To the design office,

We sell stationery to offices, schools and homes, and need a new two-hole desk paper punch worked by hand. It is a cheap everyday product that sells on price. We plan for 200,000 a year.

One push of the palm should punch 20 sheets of 80 g/m² paper, a stack about 2 mm thick. It should take no more than 200 N, with the middle of the palm 15 mm in from the handle's end. The holes must suit ISO 838 binders: 6 mm across, 80 mm apart and 12 mm from the paper's edge. Users file A4, A5 and US Letter along the long edge, and want each size centred without measuring. The setting must stay put between stacks.

The punch stands on desks in dry rooms, often under a monitor shelf with 120 mm of clear height. It also has to go into a drawer 60 mm high, so the handle must stay shut when stored. In there it may cover 150 x 150 mm at most. It is sold by post, so please keep it under 600 g.

It must not tip when pressed or scratch the desk. The paper chips must be caught, and emptied without tools. We expect it to last about 20,000 full stacks.

Our works is an ordinary maker of metal and plastic household goods. It has moulding, casting, machining, presswork, wire forming, welding, heat treatment and finishing, in house or at regular suppliers, and buys standard hardware from stock.

Regards,
Product management

## Design

**What 20 sheets ask for**

I take the peak cutting force as 500 N a punch, provided that the punch cuts progressively. This is an estimate to be tested. Both punches together need 1,000 N and the palm may give 200 N, so the handle must multiply the force at least five times, with something left for the return springs.

The stack is 2 mm thick. A 3 mm gap lets slightly curled sheets slide in.

**Choosing the lever arm**

The hinge stands at the front, where the paper enters. The punches come just behind it and the palm presses at the rear, so the load lies between hinge and hand.

The stroke follows from the punch. Its points rest 0.5 mm above the gap, cross 3 mm of gap, and go on until the root of a 3.45 mm deep end groove is 1.2 mm past the die's face. That makes 8.2 mm.

The arm from pivot pin to drive pin is 14 mm, which gives this stroke in 34 degrees. The lever ends 107 mm behind the pivot. With the palm 92 mm from the pivot, the cut takes 1,000 x 14 / 92 = 152 N and the springs at most 16 N, together 168 N with the handle nearly level.

- A 20 mm arm would need 1,000 x 20 / 92 = 217 N for the cut alone.
- A 9 mm arm would need a 54 degree swing and lift the rear edge to about 127 mm, too high for the shelf.

**Keeping a straight punch on a turning lever**

The punch goes straight down while the arm swings through an arc, so the distance between pivot and punch varies by 14 x (1 - cos 21°) = 0.9 mm. One answer is a round pivot hole and a longer cross hole in the punch. That would leave only 0.6 mm of steel on each side of the hole in a 5.94 mm punch.

I put the play at the pivot instead. The pivot pins sit in level notches, open to the front, and the punch keeps a round 3.8 mm hole with 1.07 mm on each side. The lever also hooks into the open notches at assembly. The drive pins run in upright slots, whose ends stop the lever both ways.

**Holding the punch off the die's edge**

The punch is 5.94 mm and the die 6.03 mm, which leaves 0.045 mm a side for cutting. The guide holes are 5.97 mm. One guide in the bracket's 1.9 mm floor would let the point wander about 0.06 mm and strike the die. A second guide, in a tab folded across the bracket's top, makes the guided length 27.5 mm and brings the wander down to 0.02 mm.

**Closing the force in sheet steel**

On each side the drive pin pushes down with 500 N, and the pivot pin pulls up on the bracket with at most 500 x (1 - 14 / 107) = 435 N, when the palm is at the lever's very end. This loop closes through the bracket, its welds and the base. Only the hand's force reaches the desk.

Each bracket is an upward channel of 1.9 mm DC01, welded on a pad that stands 3 mm above the paper table. Its front overhangs the table and forms the gap. A tab folded down from its floor stops the paper 12 mm behind the hole centres. The tab ends 0.6 mm below the table, in a shallow well, so no sheet can slip under it.

Base and lever are 1.52 mm DC01 and weigh about 360 g together. In 2 mm sheet they would gain over 110 g and take the punch past 600 g. Pressed shapes give the stiffness instead: a skirt round the base, cheeks on the lever's legs, and a well round each die.

**Pins, springs and the storage lock**

A drive pin spans the leg and carries the punch at its middle. Its bending moment is 250 N x (10.2 - 1.5) mm = 2,180 N mm, or 520 MPa in a 3.5 mm shank, so it is hardened 23MnB4. The 4.5 mm pivot pin carries its load only 2.2 mm from the cheeks and sees about 53 MPa. Soft C10C is enough there, and its tail can be rolled over.

A torsion spring of 1.8 mm wire sits on each pivot pin. Fully wound it gives 742 N mm, or 742 / 13.64 = 54 N at the punch before the lever's weight is taken off.

The left drive pin doubles as the lock. With the lever down it slides in by 3 mm, and a 4.6 mm shoulder enters a round eye at the slot's lower end. The shoulder cannot rise into the 3.8 mm slot.

**Chips and paper sizes**

A polypropylene tray closes the base from below, keeps its steel edge off the desk and snaps into the skirt. Two thumb tabs at the rear push it off. A low gable under each die sheds the chips.

An ABS guide slides through the tray. Its detents are 8.7 mm apart and put the finger at 105, 139.8 and 148.5 mm from the centre, for A5, Letter and A4.

**Making 200,000 a year**

- **Base and lever** are blanked, formed, trimmed, pierced and painted. This asks for one thickness, generous corner radii and no undercuts. The lever's pin holes are pierced after forming.
- **Brackets** come from a progressive die, one shape for both sides. After welding, a stepped reamer finishes die and guides in line.
- **Punches** are cropped and extruded from C45, cross-drilled, notched, hardened and ground centreless.
- **Pins** are cold-headed and nickel-plated, and the springs are coiled from hard wire.
- **Tray and guide** come from two-plate moulds without slides.
- The only **bought parts** are two DIN 6799 clips, size 2.3.

**Order of assembly**

1. Weld the brackets to the base, paint, and ream.
2. Drop in the punches, on fixture pins that set their height and turn.
3. On the bench, fit springs and pivot pins to the lever and roll the pins' tails.
4. Hook the lever into the notches and turn it down, which winds the springs.
5. Pass the drive pin and lock pin through, and fit the clips.
6. Snap on the tray and slide in the guide from the left.

**Check against the brief**

- **ISO 838 holes:** met. 5.94 mm punch in a 6.03 mm die, 80 mm centres, 12.0 mm margin for all 20 sheets.
- **20 sheets at 200 N:** to be tested. 168 N if the 500 N estimate holds and peaks with the handle nearly level. Straight down at the stack's top it would be about 195 N before friction, so the arm may have to shrink.
- **Paper sizes:** met to within about 0.5 mm, counting the finger's draft and 0.1 mm at Letter's detent. The detents' hold is to be tested.
- **Footprint:** met, 123 x 134 mm of 150 x 150 mm with the finger and thumb tabs, once the guide is pushed in.
- **Height:** met against 120 and 60 mm. 104 mm raised and 48.5 mm locked, or about 107 and 53 mm with all pin play taken up. Whether friction keeps the lock pin in is to be tested.
- **Mass:** met, about 520 g of 600 g.
- **Tipping:** met for a push straight down. The pressed lever ends about 9 mm inside the tray's rear edge. A push square to the handle aims about 4 mm behind that edge as the points meet the stack, so the tray must reach further back.
- **Desk:** met. Only plastic touches it.
- **Chips:** met. The tray catches them and comes off without tools. Its release force, about 15 N, is to be tested.
- **20,000 stacks:** to be tested, once the dies and springs are settled.
- **Cost:** not costed. The pieces must be priced.

These weak spots stay open:

- The dies are unhardened sheet, and soft DC01 will probably yield in spots at the die's edge and the pad's foot on the first full stack. The base needs a stronger steel.
- The gap admits more than 20 sheets, and I estimate that the bracket's floor starts to yield at 1.3 times the rated force. That floor must be thicker.
- The springs work near their wire's limit and may not free a sticking punch. Lifting the lever does. Their fatigue life must be worked out before release.
- Only friction holds the lock pin. If it slips, add a detent.
- At A4 just 30 mm of the guide stays in the tray, so its finger can droop to the desk. The channel needs less play.

design.py (build123d, millimetres) builds the pieces and their assembly, and ends with product, the parts list, where each made piece names the folder of its shop programs. Its other words: bodies: what moves as one, the first standing still; joins: how the copies of a body hold; joints: a tree, each at 0 in the pose drawn; after: joints that move first; holds_by: the pair that keeps a setting, or hand, or load; stops: copies that meet at the end of a range; loops: pins that close a linkage; followers: pushed along until they touch; springs: their two ends; order: each copy with the way it comes from, and how far; show: about six seconds of the product at work; set: formed after fitting; along: threaded on before the wire is fixed; limbs: a latch, tab or flap that bends as part of its piece; yearly: how many are made in a year; spec: the ratings, loads, sizes and flows of such a product.

FILE: design.py
"""Two-hole desk punch for 20 sheets, with storage lock, chip tray and paper guide."""
from math import asin, cos, degrees, pi, radians, sin, tan

from build123d import *


# Filing holes, ISO 838; the punches stand on y = 0
HOLE_D, SPACING, MARGIN = 6, 80, 12
SIDES = (-SPACING / 2, SPACING / 2)
DIE_D, GUIDE_D, PUNCH_D = HOLE_D + 0.03, HOLE_D - 0.03, HOLE_D - 0.06  # the guides keep the punch off the die's edge
A4, LETTER, A5 = 148.5, 139.7, 105  # half the long edge of ISO 216 and US Letter sheets
SHEET, THICK_SHEET = 1.52, 1.9  # 16 gauge for base and lever, 14 gauge for the brackets

# Chip tray
WALL, TRAY_H, RIM_R, FOOT_R, DRAFT = 1.8, 8, 0.6, 1, 1
TRAY_PLAY, ROOT_R = 0.3, 0.45
LUG_L, LUG_Z, LUG_LAND, LUG_REACH = 8, 5.3, 0.4, 1
LUG_SLOT, LUG_SLOT_Z, LUG_SLOT_R = (LUG_L + 2, 2.2), 5.65, 0.6
SLIT_L, SLIT_IN, SLIT_OUT = 40, 1.3, 0.5  # floor slits, from the foot of the skirt
THUMB_X, THUMB_W, THUMB_OUT, THUMB_R = 30, 15, 4, 3
RIB_T, RIB_H, RIB_L, RIB_YS = 1, 2.5, 90, (30, 55, 80)

# Base
BASE_PLAN = dict(half=57, front=-25, waist=35, rear=101, side_r=280, rear_r=300, corner_r=17)
BASE_FRONT_R, BASE_EDGE_R, SKIRT_SLOPE = 9, 3.5, 7
TABLE_Z, DECK_Z, RAMP_FROM, RAMP_TO, RAMP_R = 15, 16.5, 51.5, 56, 4
PAPER_GAP = 3
PAD_Z = TABLE_Z + PAPER_GAP
PAD_W, PAD_FRONT, PAD_END, PAD_CORNER_R, PAD_SLOPE, EMBOSS_R = 21, 16.5, 57, 5, 30, 2
MARK_L, MARK_W, MARK_Y, MARK_DEPTH = 27, 5, 7, 0.8
WELL_W, WELL_END, WELL_R, WELL_DEPTH, BOSS_D = 18, 15.2, 5, 1.8, 9.2

# Linkage: the arm runs from pivot pin to drive pin; 7.6 : 1 at the lever's end, about 150 N for 20 sheets
ARM, ARM_ANGLE, PIVOT_Z, SWING = 14, 21, 31.5, 34
PIVOT_Y = -ARM * cos(radians(ARM_ANGLE))
DRIVE_Z = PIVOT_Z + ARM * sin(radians(ARM_ANGLE))
STROKE = DRIVE_Z - PIVOT_Z + ARM * sin(radians(SWING - ARM_ANGLE))

# Pins
PIN_D, HEAD_D, HEAD_H, HEAD_R = 3.5, 5.5, 1.5, 0.4
PIVOT_D, PIVOT_PLAY, PIN_LEAD = 4.5, 0.2, 0.7
HOLLOW_D, HOLLOW_IN, FLARE_H = 3.3, 1, 0.7  # the pivot pin's tubular tail
CLIP_D, CLIP_T, CLIP_GAP = 6, 0.6, 1.9  # E-clip DIN 6799
CLIP_GROOVE_D, CLIP_GROOVE_W, TAIL_L = 2.3, 0.7, 1.5  # its groove to DIN 6799
LOCK_HEAD_D, LOCK_TRAVEL = 7, 3
LOCK_D = 4.6  # the shoulder has one diameter from head to lead-in, and catches by 0.4 a side
LOCK_L, LOCK_LEAD = LOCK_TRAVEL + 1.5, 0.6  # pulled out, the shoulder ends inside the cheek
PIN_PLAY = 0.3

# Bracket
BRACKET_W, BEND_R, CORNER_R = 18, 1, 2
TOE_Y, TAIL_Y, TAIL_Z, TAIL_R = -13, 51, 26, 3
SWEEP_MID = (30, 29)
NOSE_Y, NOSE_R, JAW_R, CROWN_Y, CROWN_Z = -17.8, 5, 1, -12, 41.5
GUIDE_TAB_W, GUIDE_TAB_Z = 13, 45.5
STOP_W, STOP_Z, BEND_K = 4, TABLE_Z - 0.6, 0.38  # the paper stop
STOP_ROOT = MARGIN + THICK_SHEET + BEND_R
BEND_L = pi / 2 * (BEND_R + BEND_K * THICK_SHEET)
STOP_FLAT = BEND_L + PAD_Z - BEND_R - STOP_Z

# Lever: it lies level when it is pressed down; y and z count from the pivot
LEG_W, LEVER_TOP, LEVER_NOSE, LEVER_EDGE_R = 22, 17, 7.1, 2.8
LEVER_PLAN = dict(half=(SPACING + LEG_W) / 2, front=-20, waist=45, rear=107, side_r=550, rear_r=290, corner_r=16)
WINDOW_END, WINDOW_R, RIM = 66.5, 10, 6.7
REAR_RIM, REAR_RIM_R = 10, 200
LOBE_R, LOBE_ANGLE, TOE_R = 7.5, -8, 4.5
OUTER_SWEEP = ((42, 3.2), (62, 7))
INNER_SWEEP = ((39, 3.8), (61, 8.8))
TAB_END, SEAM_W, SEAM_IN, SEAM_TOP = -0.7, 0.7, 2.05, 14.7
PIN_GRIP, LOCK_GRIP = LEG_W + PIN_PLAY, LEG_W + LOCK_TRAVEL  # from head to clip
DRIVE_AT = Vector(ARM, 0).rotate(Axis.Z, ARM_ANGLE - SWING)

# Punch
PUNCH_L, PUNCH_CHAMFER = 35.2, 0.5
TIP_Z = PAD_Z + 0.5
GROOVE_W, GROOVE_ANGLE, GROOVE_R = 5.6, 60, 1.4

# Return spring: 11.6 N mm a degree; it strips its punch with 48 N at the bottom and 25 N as the points leave 20 sheets
WIRE_D, COIL_R, COIL_PITCH, COILS, PRELOAD = 1.8, 3.8, 1.85, 6, 30
UPPER_LEG, LOWER_LEG = 13, 22

# Paper guide
BAR_W, BAR_T, BAR_Z = 14, 2.5, 1.2
BAR_L, BAR_PLAY = 119, 0.25
FINGER_T, FINGER_H, FINGER_EDGE_R = 2.5, 19, 0.6
FINGER_R, FINGER_Y, FINGER_SLOPE, FINGER_LEAN = 3.5, -3, 24, 2
CLICK = (A4 - A5) / 5  # the detents meet A4, Letter and A5
GUIDE_IN, GUIDE_AT = A5 - 5 * CLICK, A5 - CLICK
PRONG_L, PRONG_W, PRONG_SLIT, PRONG_SHORT, PRONG_SWING = 19, 3, 1.5, 1, 3
BUMP_X, BUMP_R, BUMP_H = BAR_L - 3, 1.5, 0.7
BARB_X, BARB_W, BARB_H, BARB_LAND, BARB_SWING = BAR_L - 4, 3, 1.2, 0.8, 5
TICK_W, TICK_L, TICK_DEPTH = 0.6, 8, 0.3
LIP_L, LIP_W, HOUSING_T = 5, 1.8, 1.2
PRONG_Y, PRONG_ROOT = (BAR_W - PRONG_W) / 2, BAR_L - PRONG_L + PRONG_SLIT / 2
BUMP_YS = [way * (BAR_W / 2 + BUMP_H - BUMP_R) for way in (-1, 1)]
NOTCH_XS = [BUMP_X - GUIDE_IN - k * CLICK for k in range(11)]
LIP_XS = [NOTCH_XS[0] - (k + 0.5) * CLICK for k in (1, 4, 7, 10, 11)]
CHANNEL_HALF, CHANNEL_Z = BAR_W / 2 + BAR_PLAY, BAR_Z + BAR_T + BAR_PLAY
HOUSING_W, HOUSING_Z = 2 * (BAR_W / 2 + BUMP_H + HOUSING_T), CHANNEL_Z + HOUSING_T
RIDGE_W, RIDGE_SLOPE = 7.5, 35
GABLE_L, GABLE_Y, GABLE_Z = 10, -1, TABLE_Z - SHEET - HOLE_D  # a chip's width under the die
TRAY_HALF = BASE_PLAN["half"] + TRAY_PLAY + WALL

FOOT = (Align.CENTER, Align.CENTER, Align.MIN)


def shield(inset, half, front, waist, rear, side_r, rear_r, corner_r):
    """Plan of base and lever: parallel sides that curve in behind the waist to a bowed rear edge."""
    front += inset
    half, rear, side_r, rear_r, corner_r = (size - inset for size in (half, rear, side_r, rear_r, corner_r))
    with BuildSketch() as plan:
        with BuildLine():
            side = JernArc((half, waist), (0, 1), side_r, degrees(asin((rear + 1 - waist) / side_r)))
            Polyline(side @ 1, (0, rear + 1), (0, front), (half, front), side @ 0)
        make_face()
        mirror(about=Plane.YZ)
        with Locations((0, rear - rear_r)):
            Circle(rear_r, mode=Mode.INTERSECT)
        fillet([v for v in plan.vertices() if v.Y > waist + 1 and abs(v.X) > 1], corner_r)
    return plan.sketch


def base_plan(inset=0):
    """Outline of the skirt where it stands on the tray's floor."""
    with BuildSketch() as plan:
        add(shield(inset, **BASE_PLAN))
        fillet(plan.vertices().group_by(Axis.Y)[0], BASE_FRONT_R - inset)
    return plan.sketch


def lug_places():
    """At the foot of the skirt, with x pointing outward: front and rear."""
    return [Location((0, BASE_PLAN["front"], 0), -90), Location((0, BASE_PLAN["rear"], 0), 90)]


def base_form(inset):
    """The solid under the base's outer face (inset 0) or its inner face (inset SHEET)."""
    slope, pad_slope = radians(SKIRT_SLOPE), radians(PAD_SLOPE)
    shift = inset * (DECK_Z - TABLE_Z) / (RAMP_TO - RAMP_FROM) / 2
    with BuildPart() as form:
        with BuildSketch():
            add(base_plan(inset / cos(slope) - WALL * tan(slope)))
        extrude(amount=PAD_Z, taper=SKIRT_SLOPE)
        # paper table, and a ramp up to the rear deck
        with BuildSketch(Plane.YZ) as side:
            front, rear = BASE_PLAN["front"] - 5, BASE_PLAN["rear"] + 5
            Polygon((front, 0), (rear, 0), (rear, DECK_Z - inset), (RAMP_TO + shift, DECK_Z - inset),
                    (RAMP_FROM + shift, TABLE_Z - inset), (front, TABLE_Z - inset), align=None)
            fillet(side.vertices().sort_by(Axis.X)[2], RAMP_R + inset)
            fillet(side.vertices().sort_by(Axis.X)[-3], RAMP_R - inset)
        extrude(amount=SPACING, both=True, mode=Mode.INTERSECT)
        top = form.faces().filter_by(lambda f: f.normal_at().Z > 0.5)
        fillet([e for e in top.edges() if sum(e in f.edges() for f in top) == 1], BASE_EDGE_R - inset)
        # pads for the brackets
        with BuildPart(mode=Mode.PRIVATE) as pad:
            less = inset / cos(pad_slope) - 2 * tan(pad_slope)
            with BuildSketch(Plane.XY.offset(TABLE_Z - 2)):
                with Locations((0, (PAD_FRONT + PAD_END) / 2)):
                    RectangleRounded(PAD_W - 2 * less, PAD_END - PAD_FRONT - 2 * less, PAD_CORNER_R - less)
            extrude(amount=PAPER_GAP + 2 - inset, taper=PAD_SLOPE)
            fillet(pad.edges().group_by(Axis.Z)[-1], EMBOSS_R - inset)
        with Locations([(x, 0) for x in SIDES]):
            add(pad.part)
        fillet(form.edges(Select.NEW), EMBOSS_R - SHEET + inset)
        # a well round each die boss stiffens the table there, and takes the end of the paper stop
        more = inset * tan(radians(45 / 2))
        with BuildSketch(Plane.XY.offset(TABLE_Z - inset)):
            with Locations([(x, 0) for x in SIDES]):
                with Locations((0, (WELL_END - WELL_W / 2) / 2)):
                    RectangleRounded(WELL_W + 2 * more, WELL_END + WELL_W / 2 + 2 * more, WELL_R + more)
                Circle(BOSS_D / 2 - more, mode=Mode.SUBTRACT)
        extrude(amount=-WELL_DEPTH, taper=45, mode=Mode.SUBTRACT)
        floors, *_, rims = form.edges(Select.LAST).group_by(Axis.Z)
        fillet(floors, EMBOSS_R - SHEET + inset)
        fillet(rims, EMBOSS_R - inset)
        # sunk centre mark
        with BuildSketch(Plane.XY.offset(TABLE_Z - inset)):
            with Locations((0, MARK_Y)):
                SlotOverall(MARK_L + inset, MARK_W + inset)
        extrude(amount=-MARK_DEPTH, taper=45, mode=Mode.SUBTRACT)
    return form.part


def make_base():
    with BuildPart() as base:
        add(base_form(0))
        add(base_form(SHEET), mode=Mode.SUBTRACT)
        split(bisect_by=Plane.XY.offset(WALL))
        # notches over the guide's channel
        with BuildSketch(Plane.YZ):
            RectangleRounded(HOUSING_W + 1, 2 * (HOUSING_Z + BARB_H) + 1, 1)
        extrude(amount=SPACING, both=True, mode=Mode.SUBTRACT)
        # slots for the tray's lugs
        with BuildSketch([Plane(place * Location(Plane.YZ)) for place in lug_places()]):
            with Locations((0, LUG_SLOT_Z)):
                RectangleRounded(*LUG_SLOT, LUG_SLOT_R)
        extrude(amount=-3 * SHEET, mode=Mode.SUBTRACT)
        # die holes of ISO 838
        with Locations([(x, 0, TABLE_Z) for x in SIDES]):
            Hole(DIE_D / 2)
    return base.part


def bracket_wall(lock_eye):
    """A wall in y and z, with the level notch that hooks over the pivot pin and the upright slot whose ends stop the lever."""
    slot, notch = PIN_D + PIN_PLAY, PIVOT_D + PIN_PLAY
    with BuildSketch() as wall:
        with BuildLine():
            bend_z = PAD_Z + BEND_R + THICK_SHEET
            sweep_edge = ThreePointArc((TAIL_Y, TAIL_Z), SWEEP_MID, (GUIDE_TAB_W / 2, CROWN_Z))
            Polyline(sweep_edge @ 1, (CROWN_Y, CROWN_Z), (NOSE_Y, PIVOT_Z + notch / 2), (NOSE_Y, PIVOT_Z - notch / 2),
                     (TOE_Y, bend_z), (TOE_Y, PAD_Z), (TAIL_Y, PAD_Z), sweep_edge @ 0)
        make_face()
        fillet(wall.vertices().group_by(Axis.X)[-1].sort_by(Axis.Y)[-1], TAIL_R)
        fillet(wall.vertices().group_by(Axis.Y)[-1].sort_by(Axis.X)[0], NOSE_R)
        with Locations((NOSE_Y, PIVOT_Z)):  # the pivot gives way in it by 0.9 as the lever turns
            SlotCenterToCenter(2 * (PIVOT_Y - NOSE_Y), notch, mode=Mode.SUBTRACT)
        fillet(wall.vertices().group_by(Axis.X)[0], JAW_R)
        with Locations((0, DRIVE_Z - STROKE / 2)):
            SlotOverall(STROKE + PIN_D, slot, rotation=90, mode=Mode.SUBTRACT)
        if lock_eye:
            with Locations((0, DRIVE_Z - STROKE)):
                Circle((LOCK_D + PIN_PLAY) / 2, mode=Mode.SUBTRACT)
    return wall.sketch


def make_bracket():
    half, t = BRACKET_W / 2, THICK_SHEET
    with BuildPart() as bracket:
        # channel, with the upper punch guide folded in from its right wall
        with BuildSketch(Plane.XZ.offset(-TAIL_Y)):
            with Locations((0, (PAD_Z + GUIDE_TAB_Z) / 2)):
                RectangleRounded(BRACKET_W, GUIDE_TAB_Z - PAD_Z, BEND_R + t)
                RectangleRounded(BRACKET_W - 2 * t, GUIDE_TAB_Z - PAD_Z - 2 * t, BEND_R, mode=Mode.SUBTRACT)
        extrude(amount=TAIL_Y - NOSE_Y)
        with BuildPart(mode=Mode.INTERSECT):
            for way in (-1, 1):
                with BuildSketch(Plane.YZ):
                    add(bracket_wall(lock_eye=way < 0))
                extrude(amount=way * BRACKET_W)
            with BuildSketch(Plane.YZ.offset(BEND_R + t - half)):
                with Locations((0, CROWN_Z)):
                    Rectangle(GUIDE_TAB_W, 2 * (GUIDE_TAB_Z - CROWN_Z), align=(Align.CENTER, Align.MIN))
            extrude(amount=2 * BRACKET_W)
        tab_end = bracket.faces().filter_by(Axis.X).filter_by(lambda f: f.center().Z > CROWN_Z).sort_by(Axis.X)[0]
        fillet(tab_end.edges().filter_by(Axis.Z), CORNER_R)
        with Locations((0, 0, GUIDE_TAB_Z)):
            Hole(GUIDE_D / 2)
        # paper stop, cut from the floor and folded down into the base's well: its upright face sets the margin of ISO 838
        with BuildSketch(Plane.XY.offset(PAD_Z)):
            with Locations((0, STOP_ROOT - (STOP_FLAT + t) / 2)):
                Rectangle(STOP_W + t, STOP_FLAT + t)
                with Locations([(way * (STOP_W + t) / 2, t / 4) for way in (-1, 1)]):
                    SlotOverall(STOP_FLAT + 1.5 * t, t, rotation=90)
        extrude(amount=t, mode=Mode.SUBTRACT)
        with BuildSketch(Plane.YZ):
            with BuildLine():
                fold = CenterArc((STOP_ROOT, PAD_Z - BEND_R), BEND_R + t / 2, 90, 90)
                Line(fold @ 1, ((fold @ 1).X, STOP_Z))
            trace(line_width=t)
        extrude(amount=STOP_W / 2, both=True)
    return bracket.part


def lever_plan(inset=0):
    """The U of the lever, seen square to its top."""
    with BuildSketch() as plan:
        add(shield(inset, **LEVER_PLAN))
        RectangleRounded(SPACING - LEG_W + 2 * inset, 2 * (WINDOW_END + inset), WINDOW_R + inset, mode=Mode.SUBTRACT)
    return plan.sketch


def lever_form(inset):
    """The solid under the lever's outer face (inset 0) or its inner face (inset SHEET)."""
    floor = -2 * LOBE_R
    nose = Vector(0, -cos(radians(SWING)), sin(radians(SWING)))
    with BuildPart() as form:
        with BuildSketch(Plane.XY.offset(floor)):
            add(lever_plan(inset))
        extrude(amount=LEVER_TOP - inset - floor)
        split(bisect_by=Plane(nose * (LEVER_NOSE - inset), z_dir=nose), keep=Keep.BOTTOM)
        fronts = form.faces().filter_by(lambda f: f.normal_at().dot(nose) > 0.99)
        edges = {*form.faces().sort_by(Axis.Z)[-1].edges(), *fronts.edges()}
        fillet([e for e in edges if e.center().Z > floor + 1], LEVER_EDGE_R - inset)
    return form.part


def cheek(mid, end):
    """A cheek in y and z: a lobe round the pins, and a hollow sweep through mid and end up to the rim."""
    arm = radians(ARM_ANGLE)
    rear = LEVER_PLAN["rear"] + 1
    with BuildSketch() as side:
        with BuildLine():
            lobe = CenterArc(DRIVE_AT, LOBE_R, LOBE_ANGLE, ARM_ANGLE - SWING - 90 - LOBE_ANGLE)
            sole = PolarLine(lobe @ 1, ARM + (LEVER_NOSE + 0.1 + LOBE_R * sin(arm)) / cos(arm), 180 + ARM_ANGLE - SWING)
            front = PolarLine(sole @ 1, 2 * LEVER_TOP, 90 - SWING)
            Polyline(front @ 1, (rear, (front @ 1).Y), (rear, LEVER_TOP - RIM), end)
            ThreePointArc(end, mid, lobe @ 0)
        make_face()
        fillet(side.vertices().sort_by(Axis.X)[0], TOE_R)
    return side.sketch


def lever_holes():
    """x of the cheek, place and diameter of each pin hole; the first cheek takes the lock's shoulder."""
    cheeks = [x + way * (LEG_W - SHEET) / 2 for x in SIDES for way in (-1, 1)]
    holes = [(x, Vector(), PIVOT_D + PIVOT_PLAY) for x in cheeks]
    return holes + [(x, DRIVE_AT, (LOCK_D if x == cheeks[0] else PIN_D) + PIN_PLAY) for x in cheeks]


def make_lever():
    with BuildPart() as lever:
        add(lever_form(0))
        add(lever_form(SHEET), mode=Mode.SUBTRACT)
        with BuildPart(mode=Mode.INTERSECT):
            with BuildSketch(Plane.YZ):
                add(cheek(*OUTER_SWEEP))
            extrude(amount=SPACING, both=True)
            # the rear rim deepens toward the middle, where it carries the palm
            with BuildSketch(Plane.XZ.offset(-LEVER_PLAN["rear"] - 1)):
                with Locations((0, LEVER_TOP - REAR_RIM + REAR_RIM_R)):
                    Circle(REAR_RIM_R)
            extrude(amount=LEVER_PLAN["corner_r"])
        with BuildSketch(Plane.YZ):
            with Locations((DRIVE_AT.X + LOBE_R, 0)):
                Rectangle(WINDOW_END, 2 * LEVER_TOP, align=(Align.MIN, Align.CENTER))
            add(cheek(*INNER_SWEEP), mode=Mode.SUBTRACT)
        extrude(amount=SPACING / 2, both=True, mode=Mode.SUBTRACT)
        # the tab that closes each leg, with an open seam at either side
        seam_end = (SEAM_TOP * sin(radians(SWING)) - LEVER_NOSE + SHEET) / cos(radians(SWING))
        with Locations([(x, 0, TAB_END) for x in SIDES]):
            Box(LEG_W - 2 * SEAM_IN, LEG_W, LEG_W, align=(Align.CENTER, Align.CENTER, Align.MAX), mode=Mode.SUBTRACT)
        with BuildSketch():
            with Locations([(x, seam_end - LEG_W / 2) for x in SIDES]):
                with GridLocations(LEG_W - 2 * SEAM_IN, 0, 2, 1):
                    SlotOverall(LEG_W, SEAM_W, rotation=90)
        extrude(amount=LEVER_TOP, both=True, mode=Mode.SUBTRACT)
        for x, at, d in lever_holes():
            with Locations(Plane.YZ.offset(x) * Location(at)):
                Cylinder(d / 2, 2 * SHEET, mode=Mode.SUBTRACT)
    return lever.part


def make_punch():
    """Stands on its two points; the groove's flanks bevel the cutting edge."""
    depth = GROOVE_W / 2 / tan(radians(GROOVE_ANGLE / 2))
    with BuildPart() as punch:
        Cylinder(PUNCH_D / 2, PUNCH_L, align=FOOT)
        chamfer(punch.edges().sort_by(Axis.Z)[-1], PUNCH_CHAMFER)
        with BuildSketch(Plane.YZ) as cuts:
            Polygon((-GROOVE_W / 2, 0), (GROOVE_W / 2, 0), (0, depth), align=None)
            fillet(cuts.vertices().sort_by(Axis.Y)[-1], GROOVE_R)
            with Locations((0, DRIVE_Z - TIP_Z)):
                Circle((PIN_D + PIN_PLAY) / 2)
        extrude(amount=HOLE_D, both=True, mode=Mode.SUBTRACT)
    return punch.part


def headed_pin(head_d, grip, shoulder=False):
    """A pin along z, with its head under z = 0 and the groove for its clip at z = grip."""
    with BuildPart() as pin:
        with Locations((0, 0, -HEAD_H)):
            Cylinder(head_d / 2, HEAD_H, align=FOOT)
        Cylinder(PIN_D / 2, grip + CLIP_GROOVE_W + TAIL_L, align=FOOT)
        fillet(pin.edges().sort_by(Axis.Z)[0], HEAD_R)
        chamfer(pin.edges().sort_by(Axis.Z)[-1], PIN_LEAD)
        if shoulder:
            Cylinder(LOCK_D / 2, LOCK_L - LOCK_LEAD, align=FOOT)
            with Locations((0, 0, LOCK_L - LOCK_LEAD)):
                Cone(LOCK_D / 2, PIN_D / 2, LOCK_LEAD, align=FOOT)
        with BuildSketch(Plane.XY.offset(grip)):
            Circle(head_d / 2)
            Circle(CLIP_GROOVE_D / 2, mode=Mode.SUBTRACT)
        extrude(amount=CLIP_GROOVE_W, mode=Mode.SUBTRACT)
    return pin.part


def make_pin():
    return headed_pin(HEAD_D, PIN_GRIP)


def make_lock_pin():
    """The left drive pin. Pushed in with the lever down, its shoulder enters the bracket's eye and locks the lever"""
    return headed_pin(LOCK_HEAD_D, LOCK_GRIP, shoulder=True)


def make_clip():
    """An E-clip, drawn without its three lobes"""
    with BuildPart() as clip:
        with BuildSketch():
            Circle(CLIP_D / 2)
            Circle(CLIP_GROOVE_D / 2, mode=Mode.SUBTRACT)
            Rectangle(CLIP_GAP, CLIP_D, align=(Align.CENTER, Align.MAX), mode=Mode.SUBTRACT)
        extrude(amount=CLIP_T)
    return clip.part


def make_pivot_pin(flared=True):
    """A semi-tubular rivet along z, with its head under z = 0. Its tail is rolled over the far cheek after fitting"""
    tail_d = HEAD_D if flared else PIVOT_D
    tail_h = FLARE_H * (HEAD_D ** 2 - HOLLOW_D ** 2) / (tail_d ** 2 - HOLLOW_D ** 2)
    with BuildPart() as pin:
        with Locations((0, 0, -HEAD_H)):
            Cylinder(HEAD_D / 2, HEAD_H, align=FOOT)
        fillet(pin.edges().sort_by(Axis.Z)[0], HEAD_R)
        Cylinder(PIVOT_D / 2, LEG_W, align=FOOT)
        with Locations((0, 0, LEG_W)):
            Cylinder(tail_d / 2, tail_h, align=FOOT)
        with Locations((0, 0, LEG_W + tail_h)):
            Hole(HOLLOW_D / 2, tail_h + HOLLOW_IN)
        if flared:
            fillet(pin.faces().sort_by(Axis.Z)[-1].edges(), HEAD_R)
    return pin.part

def spring_path():
    """Lower leg, coil and upper leg about the z axis. The lower leg stands on the bracket's floor, the upper presses the lever's nose forward."""
    lean = Vector(UPPER_LEG, COIL_R + WIRE_D / 2)
    upper = 90 + degrees(asin((LEVER_NOSE - SHEET) / lean.length) - asin(lean.Y / lean.length))
    drop = PIVOT_Z - PAD_Z - THICK_SHEET
    reach = Vector(LOWER_LEG, COIL_R + WIRE_D / 2)
    lower = -degrees(asin(drop / reach.length) - asin(reach.Y / reach.length))
    turns = COILS + (180 + lower - upper) / 360
    height = turns * COIL_PITCH
    coil = Edge.make_helix(COIL_PITCH, height, COIL_R, center=(0, 0, -height / 2), lefthand=True).rotate(Axis.Z, lower - 90)
    foot, tip = coil @ 0 + Vector(LOWER_LEG, 0).rotate(Axis.Z, lower), coil @ 1 + Vector(UPPER_LEG, 0).rotate(Axis.Z, upper)
    return Edge.make_line(foot, coil @ 0), coil, Edge.make_line(coil @ 1, tip), turns


def make_return_spring():
    lower, coil, upper, _ = spring_path()
    with BuildPart() as spring:
        with BuildSketch(Plane(lower @ 0, z_dir=lower % 0)):
            Circle(WIRE_D / 2)
        sweep(path=Wire([lower, coil, upper]))
    return spring.part


def tray_room():
    with BuildPart() as room:
        with BuildSketch(Plane.XY.offset(WALL)):
            add(base_plan(-TRAY_PLAY))
        extrude(amount=TRAY_H - WALL, taper=-DRAFT)
        fillet(room.edges().group_by(Axis.Z)[0], ROOT_R)
    return room.part


def tray_channel():
    """The guide's way under the tray: detent notches in both walls, and a groove in the roof whose end stops the barb."""
    end, flare = BAR_L - GUIDE_IN, CHANNEL_Z * tan(radians(DRAFT))
    with BuildPart() as channel:
        with BuildSketch():
            with Locations((end + flare, 0)):
                Rectangle(end + TRAY_HALF + 1, 2 * CHANNEL_HALF, align=(Align.MAX, Align.CENTER))
        extrude(amount=CHANNEL_Z, taper=DRAFT)
        with Locations([(x, y) for x in NOTCH_XS for y in BUMP_YS]):
            Cone(BUMP_R + 0.02 + flare, BUMP_R + 0.02, CHANNEL_Z, align=FOOT)
        with Locations((end, 0, CHANNEL_Z)):
            Box(end + A4 - BARB_X, BARB_W + 4 * BAR_PLAY, BARB_H, align=(Align.MAX, Align.CENTER, Align.MIN))
    return channel.part


def lip_plan():
    """Lips that carry the guide."""
    with BuildSketch() as lips:
        with Locations([(x, way * (CHANNEL_HALF - LIP_W / 2)) for x in LIP_XS for way in (-1, 1)]):
            Rectangle(LIP_L, LIP_W)
    return lips.sketch


def lug_slits():
    """A slit under each lug lets the mould reach it, and lets the rim spring out as the tray is pressed on or pulled off."""
    with BuildPart() as slits:
        with BuildSketch():
            with Locations(lug_places()):
                Rectangle(4 * WALL, SLIT_L)
        extrude(amount=LUG_Z, taper=DRAFT)
        extrude(base_plan(-SLIT_OUT), amount=TRAY_H, taper=DRAFT, mode=Mode.INTERSECT)
        extrude(base_plan(SLIT_IN), amount=TRAY_H, taper=-DRAFT, mode=Mode.SUBTRACT)
    return slits.part


def make_chip_tray():
    with BuildPart() as tray:
        with BuildSketch():
            add(base_plan(-TRAY_PLAY - WALL))
        extrude(amount=TRAY_H, taper=-DRAFT)
        fillet(tray.edges().group_by(Axis.Z)[0], FOOT_R)
        fillet(tray.edges().group_by(Axis.Z)[-1], RIM_R)
        add(tray_room(), mode=Mode.SUBTRACT)
        # housing of the guide, and floor ribs
        with BuildSketch(Plane.YZ):
            with Locations((0, WALL)):
                Trapezoid(HOUSING_W, HOUSING_Z - WALL, 90 - DRAFT, align=(Align.CENTER, Align.MIN))
            with Locations((0, HOUSING_Z)):  # a ridge over the barb's groove
                Trapezoid(RIDGE_W, BARB_H, RIDGE_SLOPE, align=(Align.CENTER, Align.MIN))
        extrude(amount=TRAY_HALF - WALL / 2, both=True)
        with BuildSketch(Plane.XY.offset(WALL)):
            with Locations([(0, y) for y in RIB_YS]):
                SlotOverall(RIB_L, RIB_T)
        extrude(amount=RIB_H, taper=DRAFT)
        fillet(tray.edges(Select.LAST).group_by(Axis.Z)[0], ROOT_R)
        # a low gable under each die sheds the chips toward the rear
        with BuildSketch([Plane.YZ.offset(x) for x in SIDES]):
            Polygon((-RIDGE_W / 2, HOUSING_Z), (GABLE_L / 2, HOUSING_Z), (GABLE_Y, GABLE_Z), align=None)
        extrude(amount=GABLE_L / 2, both=True)
        add(tray_channel(), mode=Mode.SUBTRACT)
        # lips, each under a window in the housing
        extrude(lip_plan(), amount=HOUSING_Z, mode=Mode.SUBTRACT)
        extrude(lip_plan(), amount=BAR_Z - BAR_PLAY)
        add(lug_slits(), mode=Mode.SUBTRACT)
        # lugs that snap into the skirt, sloped 45 degrees above and below so that a pull frees them
        with BuildSketch([Plane(place * Location(Plane.XZ)) for place in lug_places()]):
            ramp = LUG_REACH + WALL / 2
            Polygon((-LUG_REACH, LUG_Z), (WALL / 2, LUG_Z - ramp), (WALL / 2, LUG_Z + LUG_LAND + ramp), (-LUG_REACH, LUG_Z + LUG_LAND), align=None)
        extrude(amount=LUG_L / 2, both=True)
        # two tabs by which the thumbs push the tray off at the rear
        with BuildSketch(Plane.XY.offset(TRAY_H)):
            with Locations([(way * THUMB_X, BASE_PLAN["rear"] + TRAY_PLAY + WALL + THUMB_OUT) for way in (-1, 1)]):
                RectangleRounded(THUMB_W, THUMB_W, THUMB_R, align=(Align.CENTER, Align.MAX))
            add(base_plan(-TRAY_PLAY - WALL / 2), mode=Mode.SUBTRACT)
        extrude(amount=-WALL)
    return tray.part


def make_paper_guide():
    """The finger's inner face is x = 0; the bar's far end is forked into two detent prongs and a barbed tongue between them."""
    edge = BAR_W / 2
    with BuildPart() as guide:
        with BuildSketch(Plane.YZ):
            with BuildLine():
                tip = CenterArc((FINGER_Y, FINGER_H - FINGER_R), FINGER_R, FINGER_SLOPE, 180 - FINGER_LEAN - FINGER_SLOPE)
                Polyline(tip @ 1, (-edge, BAR_T), (-edge, 0), (edge, 0), (edge, BAR_T), tip @ 0)
            make_face()
        extrude(amount=-FINGER_T)
        draft(guide.faces().filter_by(Axis.X), Plane.XY, DRAFT)
        fillet([e for e in guide.faces().sort_by(Axis.X)[0].edges() if e.center().Z > 0.1], FINGER_EDGE_R)
        with BuildSketch():
            with Locations((-1, 0)):
                Rectangle(BAR_L + 1, BAR_W, align=(Align.MIN, Align.CENTER))
            with Locations([(BUMP_X, y) for y in BUMP_YS]):
                Circle(BUMP_R)
            with Locations((BAR_L, 0)):
                with GridLocations(0, BAR_W - 2 * PRONG_W - PRONG_SLIT, 1, 2):
                    SlotOverall(2 * PRONG_L, PRONG_SLIT, mode=Mode.SUBTRACT)
                with GridLocations(0, 2 * PRONG_Y, 1, 2):  # only the tongue meets the channel's end
                    Rectangle(2 * PRONG_SHORT, PRONG_W + PRONG_SLIT, mode=Mode.SUBTRACT)
        extrude(amount=BAR_T)
        with BuildSketch(Plane.XZ):
            Polygon((BARB_X, BAR_T), (BAR_L, BAR_T), (BARB_X + BARB_LAND, BAR_T + BARB_H), (BARB_X, BAR_T + BARB_H), align=None)
        extrude(amount=BARB_W / 2, both=True)
        with Locations([(size - TRAY_HALF, 0, BAR_T) for size in (A5, LETTER, A4)]):  # read at the tray's edge
            Box(TICK_W, TICK_L, 2 * TICK_DEPTH, mode=Mode.SUBTRACT)
    return guide.part


def across(x, y, z):
    """The place of a pin or coil whose axis runs across the product."""
    return Pos(x, y, z) * Location(Plane.YZ)


def spring_seats(copy, x):
    """A return spring presses from the bracket's floor against the inside of the lever's nose."""
    lower, _, upper, _ = spring_path()
    foot, tip = ((across(x, PIVOT_Y, PIVOT_Z) * Pos(end)).position for end in (lower @ 0, upper @ 1))
    return {"copy": copy, "from": ["frame", foot], "to": ["lever", tip]}


def prong(name, y, axis, swing):
    """One of the three springy prongs at the guide's inner end."""
    half = (PRONG_W + PRONG_SLIT) / 2 + (0 if y else PRONG_SLIT / 2)
    return {"name": name, "of": "Paper guide-1", "box": [[PRONG_ROOT, y - half, -1], [BAR_L + 1, y + half, BAR_T + BARB_H + 1]],
            "at": [PRONG_ROOT - GUIDE_AT, y, BAR_Z + BAR_T / 2], "axis": axis, "range": [0, swing]}


if __name__ == "__main__":
    bracket, punch, spring = make_bracket(), make_punch(), make_return_spring()
    pivot_pin, clip = make_pivot_pin(), make_clip()
    assembly = Compound(children=[
        Location() * make_base(),  # Base-1
        Location() * make_chip_tray(),  # Chip tray-1
        Location((-GUIDE_AT, 0, BAR_Z)) * make_paper_guide(),  # Paper guide-1
        *[Location((x, 0, 0)) * bracket for x in SIDES],  # Bracket
        *[Location((x, 0, TIP_Z)) * punch for x in SIDES],  # Punch
        *[across(x, PIVOT_Y, PIVOT_Z) * spring for x in SIDES],  # Return spring
        Location((0, PIVOT_Y, PIVOT_Z), (SWING, 0, 0)) * make_lever(),  # Lever-1
        *[across(x - LEG_W / 2, PIVOT_Y, PIVOT_Z) * pivot_pin for x in SIDES],  # Pivot pin
        across(SIDES[1] - LEG_W / 2, 0, DRIVE_Z) * make_pin(),  # Pin-1
        across(SIDES[0] - LEG_W / 2 - LOCK_TRAVEL, 0, DRIVE_Z) * make_lock_pin(),  # Lock pin-1
        across(SIDES[1] - LEG_W / 2 + PIN_GRIP, 0, DRIVE_Z) * clip,  # Clip-1
        across(SIDES[0] + LEG_W / 2, 0, DRIVE_Z) * clip,  # Clip-2
    ])

product = {
    "name": "Two-hole paper punch",
    "yearly": 200000,
    "pieces": {
        "Base": {"folder": "base", "material": "steel DC01", "finish": "black paint"},
        "Bracket": {"folder": "bracket", "material": "steel DC01", "finish": "black paint"},
        "Lever": {"folder": "lever", "material": "steel DC01", "finish": "#0a3296 paint"},
        "Punch": {"folder": "punch", "material": "steel C45", "finish": "steel"},
        "Pivot pin": {"folder": "pivot_pin", "material": "cold-heading steel C10C", "finish": "nickel", "set": True},
        "Pin": {"folder": "pin", "material": "bolt steel 23MnB4", "finish": "nickel"},
        "Lock pin": {"folder": "lock_pin", "material": "bolt steel 23MnB4", "finish": "nickel"},
        "Return spring": {"folder": "return_spring", "material": "spring steel", "finish": "steel"},
        "Chip tray": {"folder": "chip_tray", "material": "PP", "finish": "black plastic"},
        "Paper guide": {"folder": "paper_guide", "material": "ABS", "finish": "black plastic"},
        "Clip": {"bought": f"DIN6799 {CLIP_GROOVE_D}"},
    },
    "bodies": {
        "frame": ["Base-1"],
        "lever": ["Lever-1", "Pivot pin-1", "Pivot pin-2", "Pin-1", "Clip-1"],  # the drive pin can turn in its holes
        "punches": ["Punch-1", "Punch-2"],  # two slides, each driven by its own pin of the one lever
        "lock": ["Lock pin-1", "Clip-2"],
        "guide": ["Paper guide-1"],
    },
    "joins": [
        # four projection welds a bracket, 4.5 across: a pair beside the walls at each end of the pad
        *[[f"Bracket-{n}", "Base-1", "weld"] for n in (1, 2)],
        *[[f"Pivot pin-{n}", "Lever-1", "stake"] for n in (1, 2)],
        ["Clip-1", "Pin-1", "snap"], ["Clip-2", "Lock pin-1", "snap"], ["Chip tray-1", "Base-1", "snap"],
    ],
    "joints": [
        {"name": "press", "type": "hinge", "on": "punches", "moves": "lever", "at": [SIDES[1], 0, DRIVE_Z], "axis": [-1, 0, 0], "range": [0, SWING]},
        {"name": "stroke", "type": "slide", "on": "frame", "moves": "punches", "at": [SIDES[1], 0, DRIVE_Z], "axis": [0, 0, -1]},
        # friction holds the lock pin: the sprung lever presses it against the slot's end, or when locked against the eye's edge
        {"name": "lock", "type": "slide", "on": "lever", "moves": "lock", "at": [SIDES[0], 0, DRIVE_Z], "axis": [1, 0, 0], "range": [0, LOCK_TRAVEL],
         "after": {"press": SWING}, "holds_by": ["Lock pin-1", "Bracket-1"]},
        # the guide's two detent prongs hold it in the tray's notches
        {"name": "guide", "type": "slide", "on": "frame", "moves": "guide", "at": [-TRAY_HALF, 0, BAR_Z], "axis": [-1, 0, 0],
         "range": [GUIDE_IN - GUIDE_AT, A4 - GUIDE_AT], "holds_by": ["Paper guide-1", "Chip tray-1"]},
    ],
    "loops": [{"between": ["frame", "lever"], "type": "slot", "at": [SIDES[1], PIVOT_Y, PIVOT_Z], "axis": [1, 0, 0], "along": [0, 1, 0]}],
    "limbs": [prong("front detent", -PRONG_Y, [0, 0, 1], PRONG_SWING), prong("rear detent", PRONG_Y, [0, 0, -1], PRONG_SWING),
              prong("barb", 0, [0, 1, 0], BARB_SWING)],
    "followers": [{"joint": name, "between": [name, "Chip tray-1"], "toward": -1} for name in ("front detent", "rear detent")],
    "stops": [
        {"joint": "press", "at": 0, "between": ["Pin-1", "Bracket-2"]},
        {"joint": "press", "at": SWING, "between": ["Pin-1", "Bracket-2"]},
        {"joint": "lock", "at": 0, "between": ["Clip-2", "Lever-1"]},
        {"joint": "lock", "at": LOCK_TRAVEL, "between": ["Lock pin-1", "Lever-1"]},
        {"joint": "guide", "at": GUIDE_IN - GUIDE_AT, "between": ["barb", "Chip tray-1"]},
        {"joint": "guide", "at": A4 - GUIDE_AT, "between": ["barb", "Chip tray-1"]},
    ],
    # each coil sits on a pivot pin, wound up between the bracket's floor and the lever's nose
    "springs": [spring_seats(f"Return spring-{n}", x) for n, x in enumerate(SIDES, 1)],
    "order": [
        {"put": ["Base-1"]},
        # after welding, one stepped reamer finishes each die hole and both its guides in line, from below
        {"put": ["Bracket-1", "Bracket-2"], "from": [0, 0, 1], "travel": 20},
        # each punch stands on a fixture pin that comes up through the die; its wedge end enters the groove and sets the cross hole's height and turn
        {"put": ["Punch-1", "Punch-2"], "from": [0, 0, 1], "travel": 35},
        {"group": "lever", "steps": [
            {"put": ["Lever-1"]},
            {"put": ["Return spring-1", "Return spring-2"], "from": [0, 0, -1], "travel": 30},
            {"put": ["Pivot pin-1", "Pivot pin-2"], "from": [-1, 0, 0], "travel": 26},
        ]},
        # the lever hooks into the notches, and winds up its own springs as it is turned down to take the drive pins
        {"put": ["@lever"], "path": [[0, -25, 0], [0, 0, 40]]},
        {"put": ["Pin-1", "Lock pin-1"], "from": [-1, 0, 0], "travel": 30},
        {"put": ["Clip-1", "Clip-2"], "from": [0, 0, 1], "travel": 8},
        {"put": ["Chip tray-1"], "from": [0, 0, -1], "travel": 15},
        {"put": ["Paper guide-1"], "from": [-1, 0, 0], "travel": 85},
    ],
    "spec": {
        "work": [{"drive": "press", "by": "hand", "out": "stroke", "travel": 8, "newtons": 1000}],
        "loads": [{"joint": "press", "newtons": 200},
                  *[{"on": f"Punch-{n}", "newtons": 500, "way": [0, 0, 1], "at": [x, 0, TIP_Z]} for n, x in enumerate(SIDES, 1)],
                  {"on": "Base-1", "newtons": 500, "way": [0, 0, -1], "at": [SIDES[1], 0, TABLE_Z]}],
    },
    "show": [
        {"move": {"guide": A4 - GUIDE_AT}, "seconds": 1},
        {"move": {"press": SWING}, "seconds": 1},
        {"move": {"press": 0}, "seconds": 0.6},
        {"move": {"press": SWING}, "seconds": 0.8},
        {"move": {"lock": LOCK_TRAVEL}, "seconds": 0.5},
        {"move": {"guide": GUIDE_IN - GUIDE_AT}, "seconds": 0.8},
        {"move": {"lock": 0}, "seconds": 0.5},
        {"move": {"press": 0, "guide": 0}, "seconds": 0.8},
    ],
}
